We need a plug-in card that links a rack server to a Fibre Channel storage network through two optical ports. Our customers are moving from 4 to 8 Gb/s, so each port has to run at 8.5 Gb/s on the line, fall back to 4 and 2, and show at the back of the machine which speed it's on. Optics fail more often than cards. A technician in the aisle must be able to swap a standard SFP+ shortwave module (13.55 x 8.55 mm body) by hand, with the server running and the other port still working. A latched module has to stand a 90 N pull and go in with 18 N or less.

The card goes into a PCIe x8 slot: 49 contacts a side at 1 mm pitch, 1.57 mm board. It gets a full-height bracket, 120 x 18.42 mm. The rear wall is 0.8 mm sheet, and its slot openings are 14 mm wide, centred on the bracket. We also want to sell the same board for half-height servers later, so keep it within 167.65 x 68.9 mm, with parts no more than 14.47 mm above it and 2.67 mm below. The server blows air along the card at 1.5 m/s, anywhere from 0 to 55 °C. Stay under 8 W, and under 125 g with both modules in. It has to pass Class A emissions.

We'll make 100,000 a year, and I want the card to cost us $120 or less without the optics. We're a board-assembly house with a small press shop and a plastics shop. Nobody solders by hand after the oven, and our plastics tools open straight, with no slides.

---

**What the card has to survive**

Two ports at 8.5 Gb/s carry 2 × 8.5 × 0.8 = 13.6 Gb/s of data each way. Eight lanes at PCIe's lowest rate carry 8 × 2.5 × 0.8 = 16 Gb/s, so the slot is wide enough. The mechanical load is a 90 N pull on a module, perhaps from a snagged lead. The heat is 4.2 W in the controller, 0.7 W in each module and about 1.2 W in the converters: 6.8 W in all, or 0.57 A at 12 V.

**Two ports on a half-height board**

Stacking the ports would keep the bracket clear, but two cages of 9.45 mm make 18.9 mm against the 14.47 mm allowed. They therefore lie side by side, 18 mm apart, with three lamps on the outer side of each. The 31 mm square controller sits above the contact edge, 23 mm from the contact tips and 24 mm behind the port connectors, which keeps both sets of fast pairs short. The board is eight-layer FR4, with planes beside the signal layers. Its 20° bevel, 1.3 mm high, leads the contacts into the slot.

**A cage that is also the latch**

The SFP bezel opening is 15.25 x 10.4 mm and the cage's mouth 14 x 8.95 mm, which leaves 0.625 mm a side for wall and grounding springs. A die-cast zinc cage with 1 mm walls would be 16 mm wide and not go through. Two of them would also weigh about 31 g against 10 g for folded strip, and take the card past 125 g.

The cage is folded from 0.25 mm spring-tempered phosphor bronze, so the latch is a 6 mm wide tongue cut in its own floor. The module's post drops into a 3.2 mm window. Beside the window 2 × 1.4 × 0.25 = 0.7 mm² carries the pull and 12 N from the leaves described below: 102 / 0.7 = 146 MPa, which is low for this strip.

To free the post, the tongue must drop 0.65 mm at the catch. The module already holds it down 3°, and the bail bends it 7° more: 1.6 mm over 9 mm in all, for a strain of 1.5 × 0.25 × 1.6 / 9² = 0.7 %. Hard phosphor bronze stands about 0.6 %, so the first presses will take back part of the 3°. The tongue must grow to about 11 mm, for 0.5 %, and the latch needs a life test. Strip of 0.4 mm would reach 1.2 % and stay well bent.

Two leaves at the rear press on the module's end. They hold the post against the catch, and throw the module off it when the tongue goes down, so one hand on the bail is enough. I estimate 12 N for the pair.

**Room for the tongue to go down**

With the cage level, the pressed tongue would run 0.5 mm into the board at its front edge. Cutting the board away would not be enough: at the rear wall the tongue would reach 1 mm below the board's face, and the opening ends 0.2 mm below it. Instead the cage rises 1° toward its mouth, about its last side leg. That lifts the mouth 0.8 mm, and the pressed tongue clears the board by 0.2 mm. The bracket's windows move up with it, and each has a recess 6.8 mm wide below for the tongue.

The connector stays flat on the board, so the module's card enters it 1° off. The card is 1.0 mm thick and the slot 1.3 mm, which leaves 0.06 mm at the tightest point before tolerances, which must be added up.

**Fixing the cages without solder**

The cage covers the port connector. Soldered in the same pass, it would hide joints that should be inspected, and hand soldering afterwards is ruled out. Each cage is pressed in after the oven on eleven legs shaped like a needle's eye: 1.2 mm wide, squeezed into 1.05 mm plated holes. Six plain pins locate the skirts round the connector.

**Closing the gap at the bracket**

Between cage and window there is 0.375 mm at the sides and 0.475 mm above and below. Fingers cut from the cage's own strip would need 1.5 × 0.25 × 0.25 / (1.6 × 4.15) = 1.4 % strain to give the 0.25 mm of spring I want, and would yield. A separate collar of 0.06 mm phosphor bronze needs 0.34 % by the same sum. It has 13 fingers, hooks round the mouth's edge and is spot-welded to the cage.

**Lamps with no leads to solder**

Leaded LEDs standing behind the bracket would need bending and hand soldering. Chip LEDs go through the oven with everything else, and one clear polycarbonate pipe per port carries three beams to the bracket. A black holder round the pipe's legs keeps each LED's light out of its neighbours. The pipe's two pegs are heat-staked under the board, and the pipe clamps the holder.

**One bracket from one sheet**

The bracket is 0.86 mm steel, nickel-plated so that it grounds the collars. Two ears fold under the board and take M3 screws from the component side. The sheet alone would give 1.7 turns of thread; a drawn collar 1 mm deep brings that to 3.7. A flange 94.4 mm long stiffens the face beside the windows.

**Cooling without a heat sink**

The cost aim argues against a finned sink and its clips. The 6.8 W warms the slot's air by about 3 K (6.8 W / 2.3 W/K). Spread over both faces of the board at 12 W/m²K it gives 6.8 / (0.0205 × 12) = 28 K more. At 55 °C that makes a board of 86 °C, past the modules' 85 °C case limit. The controller itself will be hotter than that average. Its lid tops out 3.8 mm above the board, so 10.7 mm is left for a sink if tests ask for one.

**Making and assembling 100,000**

Bracket, cage and collar run in progressive dies, where tool cost spreads thinly at this volume. The pipe and holder come from two-plate moulds without slides. Modules, connectors, the lidded controller, electronics, screws, wave washers and labels are bought.

1. Place and reflow the electronics, controller and port connectors.
2. Hook a collar on each cage, weld it, plate the pair, and press it in over its connector.
3. Lay the holders over the LEDs, put the pipes through them and stake the pegs.
4. Slide the bracket over the cages and pipe tips, and drive two screws.
5. Program and label the card, latch in the modules, and test.

**Check against the brief**

- 8.5, 4 and 2 Gb/s: to be tested on finished boards.
- Speed shown at the back: to be tested. Each port has three lamps, but the pipe's arms are tied together, so stray light could blur which one is lit; if so, the ties must be thinned.
- Swap by hand with the server running: no tool is needed; the leaves' throw, and plugging under power with the other port at work, are to be tested.
- 90 N pull: to be tested. The tongue's strips carry 146 MPa in plain tension; the catch's edge, floor joints, press-in legs and board need a pull test.
- 18 N insertion: to be tested. The module has to go 0.15 mm past the catch, where the leaves take about 13 N, which leaves only 5 N for the tongue and contacts. Their share must be worked out, and the leaves softened if it's more.
- PCIe edge and bracket: met in outline, with the 49 contacts a side left to the board's artwork; 120 mm from the top tab's seat to the lower tip, 18.42 mm wide.
- 14 mm wall opening: to be tested on real chassis. At nominal sizes the pressed tongue clears it by only 0.05 mm. Tolerances can use that up, so the tongue's lip must be reshaped to let the bail press it down less. In a narrower opening that starts 0.35 mm above the board, the tongue clears at rest but strikes the edge when pressed.
- Board size: met at nominal, 167.65 x 68.9 mm; tolerances may only run downward. The half-height bracket isn't in the model yet.
- Heights: met. The light pipes reach 12.5 of 14.47 mm above and the screw ends 1.93 of 2.67 mm below; bought parts must be chosen within the limits.
- 0 to 55 °C: not shown. Controller and module temperatures must be worked out first, with a sink if they need it, then tested.
- Under 8 W: met on the power budget, 6.8 W.
- Under 125 g: met, about 110 g: board 31, modules 36, bracket 17, cages 10, controller 9, the rest 7.
- Class A: to be tested. The recess under each tongue stays open; its leak must be worked out, and the collar given a flap there if needed.
- No hand soldering, no slides: met. Cages are pressed in, pipes staked, and moulds open straight; headers J4 to J6 must go through the oven.
- $120: not costed; a priced parts list is needed. Leaving out the heat sink, one pipe for three lamps, press-in cages and die-made metal parts all serve it.

design.py (build123d, millimetres) builds the pieces and their assembly, and ends with product, the parts list, where each made piece names the folder of its shop programs. Its other words: bodies: what moves as one, the first standing still; joins: how the copies of a body hold; joints: a tree, each at 0 in the pose drawn; after: joints that move first; holds_by: the pair that keeps a setting, or hand, or load; flexible: thin and springy; stops: copies that meet at the end of a range; loops: pins that close a linkage; followers: pushed along until they touch; order: each copy with the way it comes from, and how far; show: about six seconds of the product at work; stands: false if it is held, hung or bolted down; mounted: what a wall, door or bench holds; set: formed after fitting; comes_out: pulls right out; along: threaded on before the wire is fixed; bends: pressed aside as the other moves; part_of: the larger machine; limbs: a latch, tab or flap that bends as part of its piece; yearly: how many are made in a year; spec: the ratings, loads, sizes and flows of such a product; tools: tool points with their payload.

FILE: design.py
"""Dual-port 8 Gb/s Fibre Channel adapter: a low-profile PCIe x8 card on a full-height bracket."""
from math import cos, radians, sin, tan

from build123d import *


# Card frame: x from the board's front edge, y up from the tips of the fingers, z out of the component side.
# Board: PCIe low profile, half length
BOARD_L, BOARD_H, BOARD_T = 167.65, 68.9, 1.57
BOARD_FOOT, TAB_FOOT, ROUT_R = 12.75, 4.5, 0.9
EAR_TAB, GUIDE_TAB = 15, (33.35, 41.35)
EDGE_X = (45, 96.3)  # PCIe x8 card edge
KEY_X, KEY_W, KEY_H, EDGE_CHAMFER = 57.15, 1.9, 8.4, 0.5
BEVEL, BEVEL_H = 20, 1.3
SCREW_X, SCREW_Y, HOLE_D = 7.5, (9.2, 63.1), 3.2
TOOLING = [(18.5, 63.1), (163, 64.1), (163, 16.4)]
HEADERS = {"J4": (32.5, 62.5, 5, 2, 2.54, 1), "J5": (45, 63.6, 6, 2, 1.27, 0.65),
           "J6": (119, 63.4, 6, 1, 2, 0.8)}  # middle, columns, rows, pitch, drill
PORT_Y, MOUTH_X = (45, 27), -3.8
LAMP_Y = (56.7, 16.3)

# Bracket: PCIe full height
BRACKET_T, BRACKET_R, BRACKET_W, BRACKET_H = 0.86, 0.8, 18.42, 120
FACE_X, TOP_Y = -1.9, 104.86
BACK_X, TIP_Y = FACE_X + BRACKET_T, TOP_Y - BRACKET_H
LOW_Z = -BOARD_T - BRACKET_T
HIGH_Z, MID_Z = LOW_Z + BRACKET_W, LOW_Z + BRACKET_W / 2
TONGUE_W, SHOULDER_Y, NECK_Y = 10.2, -4.2, 98.3
TAB_L, TAB_W, TAB_STEP = 11.43, 19.05, 2.54
TAB_Z = (HIGH_Z - TAB_STEP - TAB_W, HIGH_Z - TAB_STEP)
SLOT_W, SLOT_X, SLOT_Z = 4.42, FACE_X - 5.08, LOW_Z  # for the chassis screw, 6-32 or M3
NOTCH_W, NOTCH_X, NOTCH_Z = 4, -11, 3.6
FLANGE_Y, FLANGE_X = (2.8, 97.2), 2.1
HANG_D, HANG_Y = 5, -2.3
EAR_W, EAR_X, RELIEF_W, RELIEF_Z = 8, 11.5, 1.2, -0.3
THREAD, BOSS_H, WASHER = 3, 1, (7, 0.5)
WINDOW = (15.25, 10.4)  # SFP bezel opening
LATCH_GAP = (6.8, -0.25)  # width and floor of the room for the latch tongue
LAMP_Z, LAMP_D = (6, 8.8, 11.6), 2

# Port frame: x from the cage's mouth, y from its middle, z from the board.
# Cage frame: the same, tilted about the last side leg, so that mouth and latch rise into the PCIe chassis opening.
RISE, RISE_X = 1, 46.6
TILT = Pos(RISE_X, 0) * Rot(0, RISE, 0) * Pos(-RISE_X, 0)

# Cage: SFP, of spring-tempered strip
CAGE_L, CAGE_W, CAGE_H, CAGE_T, CAGE_R = 48.8, 14, 8.95, 0.25, 0.5
FLOOR_Z, FLOOR_L, REAR_R = 0.42, 32.9, 0.75
ROOF_Z, CAGE_Z = FLOOR_Z + CAGE_H, FLOOR_Z + CAGE_H / 2
WALL_Y = (CAGE_W + CAGE_T) / 2
VENT_D, VENT_X, VENT_PITCH, VENT_Y = 1.5, 17.3, 9, 4
SIDE_VENTS = [(VENT_X + k * VENT_PITCH, y) for k in range(4) for y in (-VENT_Y, VENT_Y)]
MID_VENTS = [VENT_X + (k + 0.5) * VENT_PITCH for k in range(3)]
EDGE_SLOT, ROOF_SLOT, CORNER = (2.4, 0.8), (12.8, 4.2, 0.8), 1.4
LEG_X = {1: (11.6, 21.6, 31.6, 41.6), -1: (16.6, 26.6, 36.6, RISE_X)}  # the side and rear holes of the SFP host pattern
REAR_LEG_Y, PIN_X = (-4.8, 0, 4.8), (34.4, 39.1, 44.1)
LEG_L, LEG_FOOT, LEG_HOLE, PIN_W, PIN_HOLE = 2.3, 1.8, 1.05, 0.7, 0.95
LEG_NECK, LEG_W, LEG_TIP, BEAM, BULGE_Z, EYE_Z = 0.85, 1.2, 0.4, 0.3, (-0.55, -1), (0.1, -1.7)  # eye of the needle, drawn free
SLIT, SEAM = 0.4, 0.02
DOVETAIL_X, DOVETAIL = (11.5, 13.8, 19.5, 23.6, 30.4), (1.1, 1.6, 1.1)  # neck, head and depth
LATCH_W, LATCH_ROOT, LATCH_KNEE, LIP_L, LIP_ANGLE = 6, 10, 1.15, 1.25, 35
LATCH_R, LATCH_SET = 2, 3  # the crease at the tongue's root, and the degrees by which the free tongue stands further in
CATCH_X, CATCH_L, CATCH_W, CATCH_R = 2.35, 3.2, 3.2, 0.3
KICK_X, KICK_Y, KICK_Z = 48.3, (4, 2), (5.7, 8.5)  # kick-out leaves: plane, knee and tip, height of the tip
KICK_SLIT, KICK_SET = 3.3, 13  # the wall springs with its leaf along a slit; degrees by which a free leaf stands further forward
WINDOW_Z = CAGE_Z + (RISE_X + MOUTH_X - FACE_X) * tan(radians(RISE))

# Grounding collar
COLLAR_T, FOIL_R, FINGER_GAP, FINGER_PRESS = 0.06, 0.25, 0.3, 0.25  # the window presses the fingers down so far
HOOK_X, HOOK_L = 0.25, 0.7  # each row of fingers hooks round the mouth's edge, in a notch of this depth
COLLAR_X = (HOOK_X, 0.75, 2.35, 6.5, 7, 9)  # front, heel, crest and root of the fingers, and the band behind them
TOP_ROW, SIDE_ROW, UNDER_ROW, UNDER_Y = (12.8, 5), (7.6, 3), (2.3, 1), 3.9  # width and fingers

# Host connector: SFP, 20 contacts
SOCKET_X, SOCKET, SOCKET_SLOT = 38.4, (9.2, 11.2, 5.4), (6, 9.4, 1.3)
SOCKET_SLOT_Z = 3.3  # SFP: the slot's middle over the board, level with a module's card
SOCKET_PEG_X, SOCKET_PEG_Y, SOCKET_PEG_HOLE = 42.5, 4.8, 1.55

# Transceiver: SFP outline with an LC duplex receptacle
SFP_L, SFP_W, SFP_H, SFP_Z = 47.5, 13.55, 8.55, 0.5
SFP_BAY, SFP_CARD, CARD_INSET = (10.4, 11.9, 5.5), (9.2, 1), 3.2
CARD_Z = SFP_Z + 2.75  # SFP: the card's middle, set from the module's underside
POST_X, POST = 2.5, (2.65, 2.6, 0.65)
SHIELD_T, SHIELD_PRESS, SHIELD_X = 0.05, 0.1, (0.3, 1.2, 3, 6.5, 7, 8.5)  # its own band of fingers, laid out as the collar's
NOSE_X, NOSE_Z, CHIN_X, CHEEK_X, BROW = -8.7, -0.9, -4.8, -5.2, (-1.2, 9.7)
LC_PITCH, LC_PORT, LC_Z, LC_CATCH, LC_DEPTH, LC_STUB = 6.25, 4.69, 4.2, -6.5, 8.9, 9.9
LC_NECK, LC_WINDOW, SLEEVE_D, FERRULE_D = 2.7, (4.6, 4.5), 2.9, 1.25
PIVOT_X, PIVOT_D, BAIL_T, BAIL_SWING, PLAY = -6.8, 1, 0.3, 90, 0.04
CRANK_R, CRANK_D = 1.4, 0.7
THROW = CRANK_R * sin(radians(BAIL_SWING / 2))
CRANK_X, CRANK_Z = PIVOT_X - THROW, SFP_Z - CRANK_D / 2
PIVOT_Z = CRANK_Z + CRANK_R * cos(radians(BAIL_SWING / 2))
GRIP_Z, GRIP_H, GRIP_W = 9.95, 1.2, SFP_W - 2 * BAIL_T
SLIDER_W, SLIDER_Z, FORK_W = 5.2, -0.55, 2.9

# Light pipe and its holder, about the pipe's middle plane
LED_X, ARM, PIPE_W, PIPE_FOOT, TIE, TIP_D = (8, 11, 14), 1.8, 2.2, 1, 1, 1.5
HOLDER_X, HOLDER_W, HOLDER_H, CELL_PLAY = (5.8, 20), 4.4, 4, 0.1
PEG_X, PEG_D, PEG_HOLE, STAKE = (3.6, 24.5), 1.7, 1.8, (2.8, 0.6)  # the front peg and the staked heads

# Controller and labels
CHIP_AT, CHIP, BALL_H, SUBSTRATE_Z, DIE = (83, 38.7), 31, 0.5, 2.5, 11
LID_T, LID_TOP, LID_RISE, LID_R, LID_CORNER = 0.5, 22.6, 0.8, 1, 0.4
LABEL, LABELS = (31.75, 6.35, 0.08), [(83.8, 17.2, 0), (163.8, 40.3, 90)]

LOW = (Align.CENTER, Align.CENTER, Align.MIN)


def strip(points, t, *radii):
    """Section of a bent strip, from the corners of its middle line and its inside radii, of which the last holds for all further bends."""
    points = [Vector(p) for p in points]
    normals = [(b - a).normalized().rotate(Axis.Z, 90) for a, b in zip(points, points[1:])]
    mitres = [(a + b) / (1 + a.dot(b)) * t / 2 for a, b in zip(normals[:1] + normals, normals + normals[-1:])]
    with BuildSketch() as section:
        Polygon(*[p - m for p, m in zip(points, mitres)], *[p + m for p, m in zip(points, mitres)][::-1], align=None)
        for k in range(1, len(points) - 1):
            r = radii[min(k, len(radii)) - 1]
            inward = mitres[k] * (1 if normals[k - 1].cross(normals[k]).Z > 0 else -1)
            fillet(section.vertices().sort_by_distance(points[k] + inward)[0], r)
            fillet(section.vertices().sort_by_distance(points[k] - inward)[0], r + t)
    return section.sketch


def block(x, y, z):
    """A box between two x, two y and two z."""
    return Solid.make_box(*(abs(b - a) for a, b in (x, y, z)), Plane((min(x), min(y), min(z))))


def across(width):
    return -width / 2, width / 2


def board_outline():
    with BuildSketch() as outline:
        Polygon((0, TAB_FOOT), (EAR_TAB, TAB_FOOT), (EAR_TAB, BOARD_FOOT), (GUIDE_TAB[0], BOARD_FOOT),
                (GUIDE_TAB[0], TAB_FOOT), (EDGE_X[0], TAB_FOOT), (EDGE_X[0], 0), (EDGE_X[1], 0),
                (EDGE_X[1], BOARD_FOOT), (BOARD_L, BOARD_FOOT), (BOARD_L, BOARD_H), (0, BOARD_H), align=None)
        with Locations((KEY_X, 0)):
            SlotOverall(2 * KEY_H, KEY_W, rotation=90, mode=Mode.SUBTRACT)
        with Locations(((GUIDE_TAB[1] + EDGE_X[0]) / 2, 0)):
            SlotOverall(2 * BOARD_FOOT, EDGE_X[0] - GUIDE_TAB[1], rotation=90, mode=Mode.SUBTRACT)
        chamfer(outline.vertices().group_by(Axis.Y)[0], EDGE_CHAMFER)
        fillet([v for v in outline.vertices() if abs(v.Y - BOARD_FOOT) < 0.01 and v.X < BOARD_L - 1], ROUT_R)
    return outline.sketch


def header_holes(x, y, columns, rows, pitch, drill):
    return [(x + p.position.X, y + p.position.Y, drill) for p in GridLocations(pitch, pitch, columns, rows).local_locations]


CAGE_HOLES = [(x, side * WALL_Y, LEG_HOLE) for side in LEG_X for x in LEG_X[side]]
CAGE_HOLES += [(CAGE_L - CAGE_T / 2, y, LEG_HOLE) for y in REAR_LEG_Y]
CAGE_HOLES += [(x, side * WALL_Y, PIN_HOLE) for side in LEG_X for x in PIN_X]


def make_board():
    holes = [(x, y, HOLE_D) for x, y in TOOLING + [(SCREW_X, y) for y in SCREW_Y]]
    holes += [(MOUTH_X + x, port + y, d) for port in PORT_Y for x, y, d in CAGE_HOLES]
    holes += [(MOUTH_X + SOCKET_PEG_X, port + s * SOCKET_PEG_Y, SOCKET_PEG_HOLE) for port in PORT_Y for s in (-1, 1)]
    holes += [(x, y, PEG_HOLE) for x in PEG_X for y in LAMP_Y]
    holes += [hole for header in HEADERS.values() for hole in header_holes(*header)]
    with BuildPart() as board:
        with BuildSketch():
            add(board_outline())
            for x, y, d in holes:
                with Locations((x, y)):
                    Circle(d / 2, mode=Mode.SUBTRACT)
        extrude(amount=BOARD_T)
        with BuildSketch(Plane.YZ.offset(EDGE_X[0])):  # bevel that leads the fingers into the slot
            cut = BEVEL_H * tan(radians(BEVEL))
            Polygon((0, 0), (BEVEL_H, 0), (0, cut), align=None)
            Polygon((0, BOARD_T), (0, BOARD_T - cut), (BEVEL_H, BOARD_T), align=None)
        extrude(amount=EDGE_X[1] - EDGE_X[0], mode=Mode.SUBTRACT)
    return board.part


def bracket_face():
    """The flat face between the bends, in y and z."""
    bend, taper = BRACKET_R + BRACKET_T, (BRACKET_W - TONGUE_W) / 2
    crease, top = HIGH_Z - bend, TOP_Y - BRACKET_R
    with BuildSketch() as face:
        Polygon((TIP_Y, LOW_Z + taper), (SHOULDER_Y - taper, LOW_Z + taper), (SHOULDER_Y, LOW_Z), (NECK_Y, LOW_Z),
                (NECK_Y + LOW_Z - TAB_Z[0], TAB_Z[0]), (top, TAB_Z[0]), (top, TAB_Z[1]),
                (FLANGE_Y[1] + crease - TAB_Z[1], TAB_Z[1]), (FLANGE_Y[1], crease), (FLANGE_Y[0] - RELIEF_W, crease),
                (FLANGE_Y[0] - RELIEF_W - bend, HIGH_Z), (SHOULDER_Y, HIGH_Z), (SHOULDER_Y - taper, HIGH_Z - taper),
                (TIP_Y, HIGH_Z - taper), align=None)
        fillet(face.vertices().group_by(Axis.X)[0], 1.5)
        with Locations((FLANGE_Y[0] - RELIEF_W / 2, crease)):
            Circle(RELIEF_W / 2, mode=Mode.SUBTRACT)
        with Locations([(y, LOW_Z) for y in SCREW_Y]):  # the ears' roots and their reliefs
            Rectangle(EAR_W, 2 * bend, mode=Mode.SUBTRACT)
            with GridLocations(EAR_W + RELIEF_W, 0, 2, 1):
                SlotOverall(2 * (RELIEF_Z - LOW_Z), RELIEF_W, rotation=90, mode=Mode.SUBTRACT)
        with Locations([(y, WINDOW_Z) for y in PORT_Y]):
            RectangleRounded(*WINDOW, 0.45, mode=Mode.SUBTRACT)
            RectangleRounded(LATCH_GAP[0], WINDOW_Z - LATCH_GAP[1], 0.45, align=(Align.CENTER, Align.MAX), mode=Mode.SUBTRACT)
        with Locations([(y, z) for y in LAMP_Y for z in LAMP_Z]):
            Circle(LAMP_D / 2, mode=Mode.SUBTRACT)
        with Locations((HANG_Y, MID_Z)):
            Circle(HANG_D / 2, mode=Mode.SUBTRACT)
    return face.sketch


def make_bracket():
    t, r, mid = BRACKET_T, BRACKET_R, FACE_X + BRACKET_T / 2
    with BuildPart() as bracket:
        with BuildSketch(Plane.YZ.offset(FACE_X)):
            add(bracket_face())
        extrude(amount=t)
        with BuildSketch(Plane.XZ.offset(-FLANGE_Y[1])):  # stiffening flange
            add(strip([(mid, HIGH_Z - 2), (mid, HIGH_Z - t / 2), (FLANGE_X, HIGH_Z - t / 2)], t, r))
        extrude(amount=FLANGE_Y[1] - FLANGE_Y[0])
        fillet(bracket.edges().filter_by(Axis.Z).group_by(Axis.X)[-1], 1)
        with BuildSketch(*[Plane.XZ.offset(-y) for y in SCREW_Y]):  # ears under the board
            add(strip([(mid, RELIEF_Z), (mid, LOW_Z + t / 2), (EAR_X, LOW_Z + t / 2)], t, r))
        extrude(amount=EAR_W / 2, both=True)
        fillet(bracket.edges().filter_by(Axis.Z).group_by(Axis.X)[-1], 2)
        with Locations([(SCREW_X, y, LOW_Z - BOSS_H) for y in SCREW_Y]):  # drawn collars, tapped M3, within the 2.67 that PCIe allows under the board
            Cylinder((THREAD + t) / 2, BOSS_H, align=LOW)
            Cylinder(THREAD / 2, BOSS_H + t, align=LOW, mode=Mode.SUBTRACT)
        with BuildSketch(Plane.XY.offset(TAB_Z[0])):  # top tab
            add(strip([(mid, TOP_Y - 2), (mid, TOP_Y + t / 2), (FACE_X - TAB_L, TOP_Y + t / 2)], t, r))
        extrude(amount=TAB_W)
        with BuildSketch(Plane.XZ.offset(-TOP_Y)):
            with Locations((SLOT_X, TAB_Z[0])):
                SlotCenterToCenter(2 * (SLOT_Z - TAB_Z[0]), SLOT_W, rotation=90)
            with Locations((FACE_X - TAB_L, NOTCH_Z)):
                SlotCenterToCenter(2 * (NOTCH_X - FACE_X + TAB_L), NOTCH_W)
        extrude(amount=-t, mode=Mode.SUBTRACT)
        fillet(bracket.edges().filter_by(Axis.Y).group_by(Axis.X)[0], 1.2)
    return bracket.part


def mirrored(half):
    """The corners of an outline that is symmetric about its y axis, from those of its right half."""
    return [(-x, y) for x, y in half] + half[::-1]


def cage_leg(foot):
    """A compliant leg under a foot that stands on the board at y = 0. Its nose passes the hole freely; the eye behind it is squeezed."""
    bulge, eye_end = [(LEG_W / 2, z) for z in BULGE_Z], LEG_NECK / 2 - BEAM
    with BuildSketch() as leg:
        Polygon(*mirrored([(LEG_FOOT / 2, foot), (LEG_FOOT / 2, 0), (LEG_NECK / 2, 0), *bulge, (LEG_TIP / 2, -LEG_L)]), align=None)
        with BuildSketch(mode=Mode.SUBTRACT) as eye:
            Polygon(*mirrored([(eye_end, EYE_Z[0]), *[(x - BEAM, z) for x, z in bulge], (eye_end, EYE_Z[1])]), align=None)
            fillet([v for v in eye.vertices() if abs(v.X) < eye_end + 0.01], 0.12)
    return leg.sketch


def wall_foot(side):
    """What stands on the board under a side wall: its legs, and behind the floor a skirt with plain pins that fence the connector in."""
    top = FLOOR_Z + 2
    with BuildSketch() as foot:
        with Locations((FLOOR_L + SLIT, 0)):
            Rectangle(CAGE_L - FLOOR_L, top, align=Align.MIN)
        with Locations([(x, 0) for x in PIN_X]):
            SlotOverall(2 * LEG_L, PIN_W, rotation=90)
        with Locations([(x, 0) for x in LEG_X[side]]):
            add(cage_leg(top))
        split(bisect_by=Plane.YZ.offset(CAGE_L - CORNER), keep=Keep.BOTTOM)
    return foot.sketch


def floor_seam(grow):
    """The wide flaps' side of the seam in the floor, with their dovetails."""
    neck, head, depth = DOVETAIL
    with BuildSketch() as plan:
        with Locations((-1, -LATCH_W / 2)):
            Rectangle(CAGE_L, CAGE_W, align=Align.MIN)
        with Locations([(x, -LATCH_W / 2) for x in DOVETAIL_X]):
            Polygon(*mirrored([(neck / 2, 0), (head / 2, -depth)]), align=None)
        fillet(plan.vertices().filter_by_position(Axis.X, 0, FLOOR_L), 0.15)
        if grow:
            offset(amount=grow)
    return plan.sketch


def kick_leaf():
    """The leaf at the rear of the +y wall. It laps the rear corner, narrows over the connector, and bears on the module's end.
    The two leaves push a module outward with about 12 N, and throw it off the catch when the tongue is pressed down."""
    knee, tip = KICK_Y
    with BuildPart() as leaf:
        with BuildSketch(Plane.XY.offset(FLOOR_Z)):
            add(strip([(CAGE_L - 2 * CORNER, WALL_Y), (KICK_X, WALL_Y), (KICK_X, knee), (SFP_L + CAGE_T / 2, tip)], CAGE_T, REAR_R))
        extrude(amount=KICK_Z[1] - FLOOR_Z)
        with BuildSketch(Plane.YZ):
            Polygon((0, FLOOR_Z), (CAGE_W / 2 - REAR_R - CAGE_T, FLOOR_Z), (knee + SLIT, KICK_Z[0]), (0, KICK_Z[0]), align=None)
        extrude(amount=CAGE_L, mode=Mode.SUBTRACT)
    return leaf.part

def make_cage():
    t, r = CAGE_T, CAGE_R
    roof, floor, crease, outside = ROOF_Z + t / 2, FLOOR_Z - t / 2, FLOOR_Z + r, WALL_Y + t / 2
    with BuildPart() as cage:
        with BuildSketch(Plane.YZ):  # roof, walls and floor
            with Locations((0, CAGE_Z)):
                RectangleRounded(CAGE_W + 2 * t, CAGE_H + 2 * t, r + t)
                RectangleRounded(CAGE_W, CAGE_H, r, mode=Mode.SUBTRACT)
        extrude(amount=CAGE_L - CORNER)
        add(block((FLOOR_L, CAGE_L), across(2 * outside), (0, crease + t)), mode=Mode.SUBTRACT)  # open for the connector
        with BuildSketch():  # flaps from both walls make the floor, locked by dovetails
            add(floor_seam(SEAM))
            add(floor_seam(0), mode=Mode.SUBTRACT)
            with Locations((-1, CAGE_W / 2 - 1)):
                Rectangle(2 * CAGE_L, 2 * CAGE_W, align=(Align.CENTER, Align.MIN), mode=Mode.SUBTRACT)
            with Locations((LEG_X[1][1], 0)):
                Rectangle(SLIT, LATCH_W + 2 * SEAM)
        extrude(amount=FLOOR_Z, mode=Mode.SUBTRACT)
        for side, places in LEG_X.items():
            for x in (x for x in places if x < FLOOR_L):  # the front legs are cut out of the floor
                add(Pos(x, 0) * block(across(LEG_FOOT + 2 * SLIT), (side * LATCH_W / 2, side * outside), (0, crease + t)), mode=Mode.SUBTRACT)
            with BuildSketch(Plane(TILT.inverse() * Plane.XZ.offset(-side * WALL_Y).location)):  # square to the board
                add(wall_foot(side))
            extrude(amount=t / 2, both=True)
        with BuildSketch(Plane.XZ), Locations((CAGE_L - CORNER, KICK_Z[1] + t / 2)):
            SlotOverall(2 * KICK_SLIT, t)
        extrude(amount=outside, both=True, mode=Mode.SUBTRACT)
        add(kick_leaf())
        add(kick_leaf().mirror(Plane.XZ))
        with BuildSketch(Plane.XZ):  # rear wall
            add(strip([(CAGE_L - CORNER, roof), (CAGE_L - t / 2, roof), (CAGE_L - t / 2, FLOOR_Z)], t, REAR_R))
        extrude(amount=outside - CORNER, both=True)
        add(block((CAGE_L - t, CAGE_L), across(CAGE_W), (FLOOR_Z, ROOF_Z + t - CORNER)))
        with BuildSketch(Plane.YZ.offset(CAGE_L - t)):
            with Locations([(y, (CAGE_L - RISE_X) * tan(radians(RISE))) for y in REAR_LEG_Y]):
                add(cage_leg(FLOOR_Z))
        extrude(amount=t)
        with BuildSketch(Plane.XY.offset(ROOF_Z + t)):  # vents
            with Locations(SIDE_VENTS + [(x, 0) for x in MID_VENTS]):
                Circle(VENT_D / 2)
            with Locations((ROOF_SLOT[0], 0)):
                SlotOverall(*ROOF_SLOT[1:], rotation=90)
            with Locations([(x, s * outside) for x in MID_VENTS for s in (-1, 1)]):
                Rectangle(EDGE_SLOT[0], 2 * EDGE_SLOT[1])
        extrude(amount=-EDGE_SLOT[1], mode=Mode.SUBTRACT)
        for place, (width, _), _ in collar_rows():  # notches for the collar's hooks
            add(place * block((0, HOOK_X), across(width + 0.2), (-t, 0)), mode=Mode.SUBTRACT)
        add(block((0, LATCH_ROOT + SLIT), across(LATCH_W + 2 * SLIT), (0, FLOOR_Z)), mode=Mode.SUBTRACT)
        with BuildSketch(Plane.XZ):  # the latch tongue rises to the module; its flared lip, and the window for the module's post
            knee = (LATCH_KNEE, SFP_Z - t / 2)
            lip = (LATCH_KNEE - LIP_L * cos(radians(LIP_ANGLE)), knee[1] - LIP_L * sin(radians(LIP_ANGLE)))
            add(strip([lip, knee, (LATCH_ROOT, floor), (LATCH_ROOT + SLIT, floor)], t, r, LATCH_R))
        extrude(amount=LATCH_W / 2, both=True)
        with BuildSketch(), Locations((CATCH_X + CATCH_L / 2, 0)):
            RectangleRounded(CATCH_L, CATCH_W, CATCH_R)
        extrude(amount=SFP_Z, mode=Mode.SUBTRACT)
    return cage.part


def finger_row(width, count, height, t, places):
    """Arched spring fingers over a face at z = 0, joined at their front by a strip that slides on it."""
    front, heel, crest, root, band, _ = places
    with BuildPart() as row:
        with BuildSketch(Plane.XZ):
            add(strip([(front, t / 2), (heel, t / 2), (crest, height - t / 2), (root, t / 2), (band, t / 2)], t, FOIL_R))
        extrude(amount=width / 2, both=True)
        if count > 1:
            with GridLocations(0, (width + FINGER_GAP) / count, 1, count - 1):
                add(block((heel + 0.25, root - 0.25), across(FINGER_GAP), (0, height)), mode=Mode.SUBTRACT)
    return row.part


def collar_rows():
    """Each row of the collar's fingers: its place on the cage, its width and number, and the gap to the window."""
    side, top = CAGE_W / 2 + CAGE_T, CAGE_H / 2 + CAGE_T
    rows = [(Pos(0, 0, CAGE_Z + top), TOP_ROW, WINDOW[1] / 2 - top)]
    for s in (-1, 1):
        rows.append((Pos(0, s * side, CAGE_Z) * Rot(-s * 90, 0, 0), SIDE_ROW, WINDOW[0] / 2 - side))
        rows.append((Pos(0, s * (UNDER_Y + UNDER_ROW[0] / 2), CAGE_Z - top) * Rot(180, 0, 0), UNDER_ROW, WINDOW[1] / 2 - top))
    return rows


def make_collar():
    t = COLLAR_T
    side, top = CAGE_W / 2 + CAGE_T + t / 2, CAGE_H / 2 + CAGE_T + t / 2
    with BuildSketch(Plane.XZ) as hook:
        with Locations((HOOK_X, -CAGE_T / 2)):
            Circle(CAGE_T / 2 + t)
            Circle(CAGE_T / 2, mode=Mode.SUBTRACT)
            Rectangle(1, 1, align=(Align.MIN, Align.CENTER), mode=Mode.SUBTRACT)
        with Locations((HOOK_X, -CAGE_T)):
            Rectangle(HOOK_L, t, align=(Align.MIN, Align.MAX))
    with BuildPart() as collar:
        with BuildSketch(Plane.YZ.offset(COLLAR_X[-2])):  # band, open under the latch tongue
            add(strip(mirrored([(UNDER_Y, CAGE_Z - top), (side, CAGE_Z - top), (side, CAGE_Z + top)]), t, FOIL_R))
        extrude(amount=COLLAR_X[-1] - COLLAR_X[-2])
        for place, (width, count), gap in collar_rows():
            add(place * finger_row(width, count, gap + FINGER_PRESS, t, COLLAR_X))
            extrude(place * hook.sketch, amount=width / 2, both=True)
    return collar.part


def make_shield_band():
    """The module's own fingers close the gap to the cage, and press it down on the collar's lower hooks and the tongue."""
    t, top, side = SHIELD_T, SFP_Z + SFP_H, SFP_W / 2
    with BuildPart() as band:
        with BuildSketch(Plane.YZ.offset(SHIELD_X[-2])):
            add(strip(mirrored([(side + t / 2, SFP_Z + 0.3), (side + t / 2, top + t / 2)]), t, FOIL_R))
        extrude(amount=SHIELD_X[-1] - SHIELD_X[-2])
        add(Pos(0, 0, top) * finger_row(*TOP_ROW, ROOF_Z - top + SHIELD_PRESS, t, SHIELD_X))
        with Locations([Pos(0, s * side, SFP_Z + SFP_H / 2) * Rot(-s * 90, 0, 0) for s in (-1, 1)]):
            add(finger_row(*SIDE_ROW, CAGE_W / 2 - side + SHIELD_PRESS, t, SHIELD_X))
    return band.part


def make_host_connector():
    with BuildPart() as socket:
        add(block((SOCKET_X, SOCKET_X + SOCKET[0]), across(SOCKET[1]), (0, SOCKET[2])))
        with Locations((SOCKET_X, 0, SOCKET_SLOT_Z)):
            Box(2 * SOCKET_SLOT[0], *SOCKET_SLOT[1:], mode=Mode.SUBTRACT)
        chamfer(socket.faces().sort_by(Axis.X)[0].inner_wires()[0].edges(), 0.5)
        with Locations([(SOCKET_PEG_X, s * SOCKET_PEG_Y, -1.2) for s in (-1, 1)]):
            Cylinder(SOCKET_PEG_HOLE / 2 - 0.1, 1.2, align=LOW)
    return socket.part


def make_transceiver():
    top, cheek = BROW[1], GRIP_W / 2 - PLAY
    with BuildPart() as module:
        add(block((0, SFP_L), across(SFP_W), (SFP_Z, SFP_Z + SFP_H)))
        fillet(module.edges().filter_by(Axis.X), 0.3)
        add(block((BROW[0], 0), across(SFP_W), (SFP_Z, SFP_Z + SFP_H - 0.5)))
        add(block((CHEEK_X, BROW[0]), across(SFP_W), (SFP_Z, top)))
        add(block((NOSE_X, CHEEK_X), across(2 * cheek), (SFP_Z, top)))
        add(block((CHIN_X, 0), across(SFP_W), (NOSE_Z, SFP_Z)))  # the chin stops against the cage's floor
        add(block((CHIN_X, 0), across(SLIDER_W + 2 * PLAY), (SLIDER_Z - PLAY, SFP_Z)), mode=Mode.SUBTRACT)
        add(block((SFP_L - SFP_BAY[0], SFP_L), across(SFP_BAY[1]), (SFP_Z, SFP_Z + SFP_BAY[2])), mode=Mode.SUBTRACT)
        add(block((SFP_L - SFP_BAY[0], SFP_L - CARD_INSET), across(SFP_CARD[0]), [CARD_Z + z for z in across(SFP_CARD[1])]))
        with BuildSketch(Plane.XZ):  # latch post, ramped toward the rear
            Polygon((POST_X, SFP_Z), (POST_X, SFP_Z - POST[2]), (POST_X + 1, SFP_Z - POST[2]), (POST_X + POST[0], SFP_Z), align=None)
        extrude(amount=POST[1] / 2, both=True)
        with BuildSketch(Plane.XZ):
            with Locations((PIVOT_X, PIVOT_Z)):
                Circle(PIVOT_D / 2)
        extrude(amount=SFP_W / 2, both=True)
        for y in across(LC_PITCH):  # LC ports: bore, slot for the plug's lever, window behind the catch, sleeve
            add(Pos(0, y, LC_Z) * block((NOSE_X, LC_CATCH + LC_DEPTH), across(LC_PORT), across(LC_PORT)), mode=Mode.SUBTRACT)
            add(Pos(0, y) * block((NOSE_X, LC_CATCH), across(LC_NECK), (LC_Z, top)), mode=Mode.SUBTRACT)
            add(Pos(0, y) * block((LC_CATCH, LC_CATCH + LC_WINDOW[0]), across(LC_WINDOW[1]), (LC_Z, top)), mode=Mode.SUBTRACT)
            with Locations(Plane.ZY.offset(-LC_CATCH - LC_STUB)), Locations((LC_Z, y)):
                Cylinder(SLEEVE_D / 2, 4, align=LOW)
                Cylinder(FERRULE_D / 2, 4, align=LOW, mode=Mode.SUBTRACT)
    return module.part


def make_bail():
    with BuildPart() as bail:
        with BuildSketch(Plane.XZ.offset(GRIP_W / 2)) as arm:
            Polygon((NOSE_X, SLIDER_Z), (PIVOT_X, SLIDER_Z), (CHEEK_X - 0.6, PIVOT_Z), (CHEEK_X - 0.6, LC_Z), (CHEEK_X, GRIP_Z - 2),
                    (CHEEK_X, GRIP_Z + GRIP_H), (NOSE_X, GRIP_Z + GRIP_H), align=None)
            fillet(arm.vertices(), 0.6)
            with Locations((PIVOT_X, PIVOT_Z)):
                Circle(PIVOT_D / 2 + PLAY, mode=Mode.SUBTRACT)
        extrude(amount=BAIL_T)
        mirror(about=Plane.XZ)
        with Locations((CRANK_X, 0, CRANK_Z)):  # the crank bar drives the release slider
            Cylinder(CRANK_D / 2, GRIP_W, rotation=(90, 0, 0))
    return bail.part


def make_bail_grip():
    with BuildPart() as grip:
        with BuildSketch(Plane.XY.offset(GRIP_Z)) as plan:
            Polygon(*[(x, y) for x, ys in ((NOSE_X, (1, -1)), (CHEEK_X, (-1, 1))) for y in (s * GRIP_W / 2 for s in ys)], align=None)
            chamfer(plan.vertices().group_by(Axis.X)[-1], 1.3)
            with Locations((NOSE_X, 0)):  # room for a finger nail
                Ellipse(0.9, GRIP_W / 2 - 0.6, mode=Mode.SUBTRACT)
        extrude(amount=GRIP_H)
    return grip.part


def make_release_slider():
    top, ramp = SFP_Z - PLAY, tan(radians(LIP_ANGLE))
    heel = LATCH_KNEE - 0.1 - (SFP_Z - SLIDER_Z) / ramp
    with BuildPart() as slider:
        with BuildSketch(Plane.XZ):  # a yoke for the crank bar in front, a wedge for the tongue's lip behind
            Polygon((CRANK_X - 0.8, top), (CRANK_X - 0.8, NOSE_Z), (CRANK_X + 0.8, NOSE_Z), (CRANK_X + 0.8, SLIDER_Z),
                    (heel, SLIDER_Z), (heel + 0.85 / ramp, SLIDER_Z + 0.85), (heel + 0.85 / ramp, top), align=None)
            with Locations((CRANK_X, CRANK_Z)):
                SlotCenterToCenter(2 * (CRANK_R + CRANK_Z - PIVOT_Z), CRANK_D + PLAY, rotation=90, mode=Mode.SUBTRACT)
        extrude(amount=SLIDER_W / 2, both=True)
        add(block((POST_X - 2 * THROW - PLAY, POST_X), across(FORK_W), (SLIDER_Z, top)), mode=Mode.SUBTRACT)
    return slider.part


def make_light_pipe(peg=BOARD_T):
    """As staked under the board; with longer pegs, as moulded."""
    h = ARM / 2
    with BuildPart() as pipe:
        with BuildSketch(Plane.XZ):
            for x, z in zip(LED_X, LAMP_Z):  # each arm turns the light at a 45 degree facet
                Polygon((x - h, PIPE_FOOT), (x + h, PIPE_FOOT), (x + h, z - h), (x - h, z + h), (BACK_X + 0.5, z + h),
                        (BACK_X + 0.5, z - h), (x - h, z - h), align=None)
            with Locations((1, LAMP_Z[1])):  # ties; the lower one runs on as a tail, and clamps the holder to the board
                Rectangle(TIE, LAMP_Z[2] - LAMP_Z[0])
            with Locations((LED_X[0], HOLDER_H)):
                Rectangle(LED_X[2] - LED_X[0], TIE, align=Align.MIN)
            with Locations((LED_X[2], HOLDER_H)):
                Rectangle(PEG_X[1] + PIPE_W / 2 - LED_X[2], 1.5 * TIE, align=Align.MIN)
        extrude(amount=PIPE_W / 2, both=True)
        fillet(pipe.faces().sort_by(Axis.X)[-1].edges().filter_by(Axis.Z), 1)
        with BuildSketch(Plane.YZ.offset(FACE_X)):  # tips, flush with the bracket
            with Locations([(0, z) for z in LAMP_Z]):
                Circle(TIP_D / 2)
        extrude(amount=BRACKET_T + 0.5)
        chamfer(pipe.edges().group_by(Axis.X)[0], 0.3)
        with Locations([(x, 0, -peg) for x in PEG_X]):  # pegs, far apart, set the tips to the bracket's holes
            Cylinder(PEG_D / 2, peg + LAMP_Z[0] - h, align=LOW)
        if peg == BOARD_T:
            with Locations([(x, 0, -peg - STAKE[1]) for x in PEG_X]):
                Cylinder(STAKE[0] / 2, STAKE[1], align=LOW)
        else:
            chamfer(pipe.edges().group_by(Axis.Z)[0], 0.3)
    return pipe.part


def make_pipe_holder():
    with BuildPart() as holder:
        with BuildSketch():
            with Locations((sum(HOLDER_X) / 2, 0)):
                RectangleRounded(HOLDER_X[1] - HOLDER_X[0], HOLDER_W, 0.4)
        extrude(amount=HOLDER_H, taper=1)
        with BuildSketch():  # one cell a lamp keeps its light from the next leg; the rear is cored out
            with Locations([(x, 0) for x in LED_X]):
                RectangleRounded(ARM + 2 * CELL_PLAY, PIPE_W + 2 * CELL_PLAY, 0.3)
            with Locations((LED_X[2] + 3.5, 0)):
                RectangleRounded(3, PIPE_W, 0.5)
        extrude(amount=HOLDER_H, taper=-0.5, mode=Mode.SUBTRACT)
    return holder.part


def make_controller():
    with BuildPart() as chip:
        Box(CHIP - 1, CHIP - 1, BALL_H, align=LOW)  # the field of balls
        add(block(across(CHIP), across(CHIP), (BALL_H, SUBSTRATE_Z)))
        add(block(across(DIE), across(DIE), (SUBSTRATE_Z, SUBSTRATE_Z + LID_RISE)))  # the die with its thermal compound
    return chip.part


def make_controller_lid():
    with BuildPart() as lid:
        with BuildSketch():
            RectangleRounded(CHIP, CHIP, LID_CORNER)
        extrude(amount=LID_T)
        for z, mode in ((LID_T, Mode.ADD), (0, Mode.SUBTRACT)):  # the raised middle lies on the die
            with BuildSketch(Plane.XY.offset(z)):
                RectangleRounded(LID_TOP + 2 * LID_RISE, LID_TOP + 2 * LID_RISE, LID_R + LID_RISE)
            extrude(amount=LID_RISE, taper=45, mode=mode)
    return lid.part


def make_label():
    with BuildPart() as label:
        with BuildSketch():
            RectangleRounded(*LABEL[:2], 1.2)
        extrude(amount=LABEL[2])
    return label.part


def make_screw():
    with BuildPart() as screw:  # ISO 7045 M3 x 4
        Cylinder(2.8, 2.4, align=LOW)
        fillet(screw.edges().sort_by(Axis.Z)[-1], 1.3)
        with Locations((0, 0, -4)):
            Cylinder(THREAD / 2, 4, align=LOW)
        with Locations((0, 0, 1.2)), PolarLocations(0, 2, angular_range=180):
            Box(3, 0.6, 1.2, align=LOW, mode=Mode.SUBTRACT)
    return screw.part


def make_washer():
    with BuildPart() as washer:  # DIN 137 M3, pressed flat; it keeps the screw tight on the laminate
        Cylinder(WASHER[0] / 2, WASHER[1], align=LOW)
        Cylinder(HOLE_D / 2, WASHER[1], align=LOW, mode=Mode.SUBTRACT)
    return washer.part


CARD = Pos(0, 0, -TIP_Y) * Rot(0, 0, 90) * Rot(90, 0, 0)  # upright, on the tip of the bracket
PORTS = [CARD * Pos(MOUTH_X, y) for y in PORT_Y]
CAGES = [port * TILT for port in PORTS]
LAMPS = [CARD * Pos(0, y) for y in LAMP_Y]

if __name__ == "__main__":
    cage, collar, socket = make_cage(), make_collar(), make_host_connector()
    module, band, bail, grip, slider = make_transceiver(), make_shield_band(), make_bail(), make_bail_grip(), make_release_slider()
    pipe, holder, label, screw, washer = make_light_pipe(), make_pipe_holder(), make_label(), make_screw(), make_washer()
    assembly = Compound(children=[
        CARD * Pos(0, 0, -BOARD_T) * make_board(),  # Board-1
        CARD * make_bracket(),  # Bracket-1
        *[CARD * Pos(SCREW_X, y) * washer for y in SCREW_Y],  # Spring washer
        *[CARD * Pos(SCREW_X, y, WASHER[1]) * screw for y in SCREW_Y],  # Bracket screw
        CARD * Pos(*CHIP_AT) * make_controller(),  # Controller-1
        CARD * Pos(*CHIP_AT, SUBSTRATE_Z) * make_controller_lid(),  # Controller lid-1
        *[port * socket for port in PORTS],  # Host connector
        *[place * cage for place in CAGES],  # Cage
        *[place * collar for place in CAGES],  # Grounding collar
        *[place * module for place in CAGES],  # Transceiver
        *[place * band for place in CAGES],  # Shield band
        *[place * bail for place in CAGES],  # Bail
        *[place * grip for place in CAGES],  # Bail grip
        *[place * slider for place in CAGES],  # Release slider
        *[lamp * holder for lamp in LAMPS],  # Pipe holder
        *[lamp * pipe for lamp in LAMPS],  # Light pipe
        *[CARD * Pos(x, y) * Rot(0, 0, turn) * label for x, y, turn in LABELS],  # Label
    ])


def at(n, x, z):
    """A point in the middle plane of cage n."""
    return [round(v, 3) for v in (CAGES[n - 1] * Pos(x, 0, z)).position]


BOTH, FRONT, FROM_SIDE = (1, 2), [0, -1, 0], [1, 0, 0]
OUT, UP = [sin(radians(RISE)), -cos(radians(RISE)), 0], [cos(radians(RISE)), sin(radians(RISE)), 0]  # along a cage, and through its roof
SFP = "SFP+ transceiver, 8.5 Gb/s 850 nm LC duplex, 3.3 V 0.7 W, case to 85 C, with bail latch"
CONTROLLER = "Fibre Channel controller chip, lidded BGA-576 31 x 31, 4.2 W"
LATCH_DROP = 7  # degrees by which the slider bends the tongue


def copies(*names):
    return [f"{name}-{n}" for name in names for n in BOTH]


product = {
    "name": "Dual-port 8 Gb/s Fibre Channel host bus adapter, PCIe x8 card",
    "yearly": 100000,
    "pieces": {
        "Board": {"folder": "board", "material": "FR4", "finish": "#17684a plastic"},
        "Bracket": {"folder": "bracket", "material": "steel DC01", "finish": "nickel"},
        "Cage": {"folder": "cage", "material": "phosphor bronze", "finish": "nickel"},
        "Grounding collar": {"folder": "collar", "material": "phosphor bronze", "finish": "nickel", "flexible": True},
        "Light pipe": {"folder": "light_pipe", "material": "PC", "finish": "clear", "set": True},
        "Pipe holder": {"folder": "pipe_holder", "material": "PC V0", "finish": "black plastic"},
        "Bracket screw": {"bought": "ISO7045 M3x4"},
        "Spring washer": {"bought": "DIN137 M3"},
        "Controller": {"bought": CONTROLLER, "finish": "#16201a plastic", "grams": 5},
        "Controller lid": {"bought": CONTROLLER, "finish": "nickel", "material": "copper", "grams": 4.3},
        "Host connector": {"bought": "SFP+ host connector, 20 contacts", "finish": "black plastic", "material": "LCP", "grams": 0.8},
        "Transceiver": {"bought": SFP, "finish": "nickel", "material": "zinc", "grams": 17},
        "Shield band": {"bought": SFP, "finish": "stainless steel", "material": "stainless spring steel 301", "grams": 0.1, "flexible": True},
        "Bail": {"bought": SFP, "finish": "stainless steel", "material": "stainless steel 304", "grams": 0.2},
        "Bail grip": {"bought": SFP, "finish": "black plastic", "grams": 0.1},
        "Release slider": {"bought": SFP, "finish": "nickel", "material": "zinc", "grams": 0.4},
        "Label": {"bought": "self-adhesive polyester label 31.75 x 6.35", "finish": "white plastic", "material": "PET", "grams": 0.02},
    },
    "bodies": {"card": ["Board-1"],
               **{f"module {n}": [f"Transceiver-{n}", f"Shield band-{n}"] for n in BOTH},
               **{f"bail {n}": [f"Bail-{n}", f"Bail grip-{n}"] for n in BOTH},
               **{f"slider {n}": [f"Release slider-{n}"] for n in BOTH}},
    # The collars are laser spot-welded before plating.
    "joins": [["Controller-1", "Board-1", "solder"]] + [join for n in BOTH for join in (
        [f"Host connector-{n}", "Board-1", "solder"], [f"Cage-{n}", "Board-1", "press"], [f"Grounding collar-{n}", f"Cage-{n}", "weld"],
        [f"Light pipe-{n}", "Board-1", "stake"], [f"Label-{n}", "Board-1", "glue"])],

    # The tongue holds a module by its post. The detent that keeps a bail up is inside the bought unit and left out
    "joints": [joint for n in BOTH for joint in (
        {"name": f"pull {n}", "type": "slide", "on": "card", "moves": f"module {n}", "at": at(n, 0, CAGE_Z), "axis": OUT,
         "range": [0, 50], "comes_out": True, "after": {f"swing {n}": BAIL_SWING}, "holds_by": [f"Cage-{n}", f"Transceiver-{n}"]},
        {"name": f"swing {n}", "type": "hinge", "on": f"module {n}", "moves": f"bail {n}", "at": at(n, PIVOT_X, PIVOT_Z),
         "axis": [0, 0, -1], "range": [0, BAIL_SWING], "holds_by": [f"Bail-{n}", f"Transceiver-{n}"]},
        {"name": f"release {n}", "type": "slide", "on": f"module {n}", "moves": f"slider {n}", "at": at(n, 0, 0),
         "axis": [-v for v in OUT], "range": [0, round(2 * THROW, 2)]})],
    "loops": [{"between": [f"slider {n}", f"bail {n}"], "type": "slot", "at": at(n, CRANK_X, CRANK_Z), "axis": [0, 0, 1],
               "along": UP} for n in BOTH],
    "limbs": [{"name": f"latch {n}", "of": f"Cage-{n}", "box": [[0, -LATCH_W / 2 - 0.1, -1], [LATCH_ROOT, LATCH_W / 2 + 0.1, 1]],
               "at": at(n, LATCH_ROOT, FLOOR_Z - CAGE_T / 2), "axis": [0, 0, -1], "range": [0, LATCH_DROP]} for n in BOTH],
    "followers": [{"joint": f"latch {n}", "between": [f"latch {n}", f"Release slider-{n}", f"Transceiver-{n}"], "toward": -1} for n in BOTH],
    "bends": [[f"Shield band-{n}", f"{name}-{n}"] for n in BOTH for name in ("Cage", "Grounding collar")],
    "stops": [stop for n in BOTH for stop in (
        {"joint": f"pull {n}", "at": 0, "between": [f"Transceiver-{n}", f"Cage-{n}"]},
        {"joint": f"swing {n}", "at": 0, "between": [f"Bail-{n}", f"Transceiver-{n}"]},
        {"joint": f"swing {n}", "at": BAIL_SWING, "between": [f"Bail-{n}", f"Transceiver-{n}"]})],
    # The controller and the host connectors are reflowed in one pass with the board's other parts
    "order": [
        {"put": ["Board-1"]},
        {"put": ["Controller-1", "Controller lid-1"], "from": FROM_SIDE, "travel": 15},
        {"put": copies("Host connector"), "from": FROM_SIDE, "travel": 15},
        *[step for n in BOTH for step in (
            {"group": f"cage {n}", "steps": [{"put": [f"Cage-{n}"]}, {"put": [f"Grounding collar-{n}"], "from": OUT, "travel": 15}]},
            {"put": [f"@cage {n}"], "from": FROM_SIDE, "travel": 20})],
        {"put": copies("Pipe holder"), "from": FROM_SIDE, "travel": 15},
        {"put": copies("Light pipe"), "from": FROM_SIDE, "travel": 15},
        {"put": ["Bracket-1"], "from": FRONT, "travel": 25},
        {"put": copies("Spring washer"), "from": FROM_SIDE, "travel": 20},
        {"put": copies("Bracket screw"), "from": FROM_SIDE, "travel": 20},
        {"put": copies("Label"), "from": FROM_SIDE, "travel": 15},
        *[{"put": [f"{name}-{n}" for name in ("Transceiver", "Shield band", "Bail", "Bail grip", "Release slider")],
           "from": OUT, "travel": 55} for n in BOTH]],
    "show": [{"light": True, "seconds": 1}, {"move": {"swing 1": BAIL_SWING}, "seconds": 0.8}, {"move": {"pull 1": 50}, "seconds": 1.3},
             {"move": {"pull 1": 0}, "seconds": 1.3}, {"move": {"swing 1": 0}, "seconds": 0.8}, {"light": True, "seconds": 1}],
    "stands": False, "mounted": ["Bracket-1"], "part_of": "server",  # the slot holds the card edge as well
    "spec": {"mates": [["Board-1", "PCIe card"], ["Bracket-1", "PCIe bracket"], ["Cage-1", "SFP cage"],
                       ["Transceiver-1", "SFP module"], ["Transceiver-1", "LC adapter"]],
             "swap": {"pull": OUT, "grip": "Bail grip-1", "release": "swing 1", "tools": False},
             "air": {"in": [0, 1, 0], "watts": 6.8, "rise": 10, "m_s": 1.5}, "volts": 12, "watts": 6.8, "grams": 110, "ambient": 55, "celsius": [0, 55],
             "loads": [{"on": "Transceiver-1", "newtons": 90, "way": OUT}]},
}
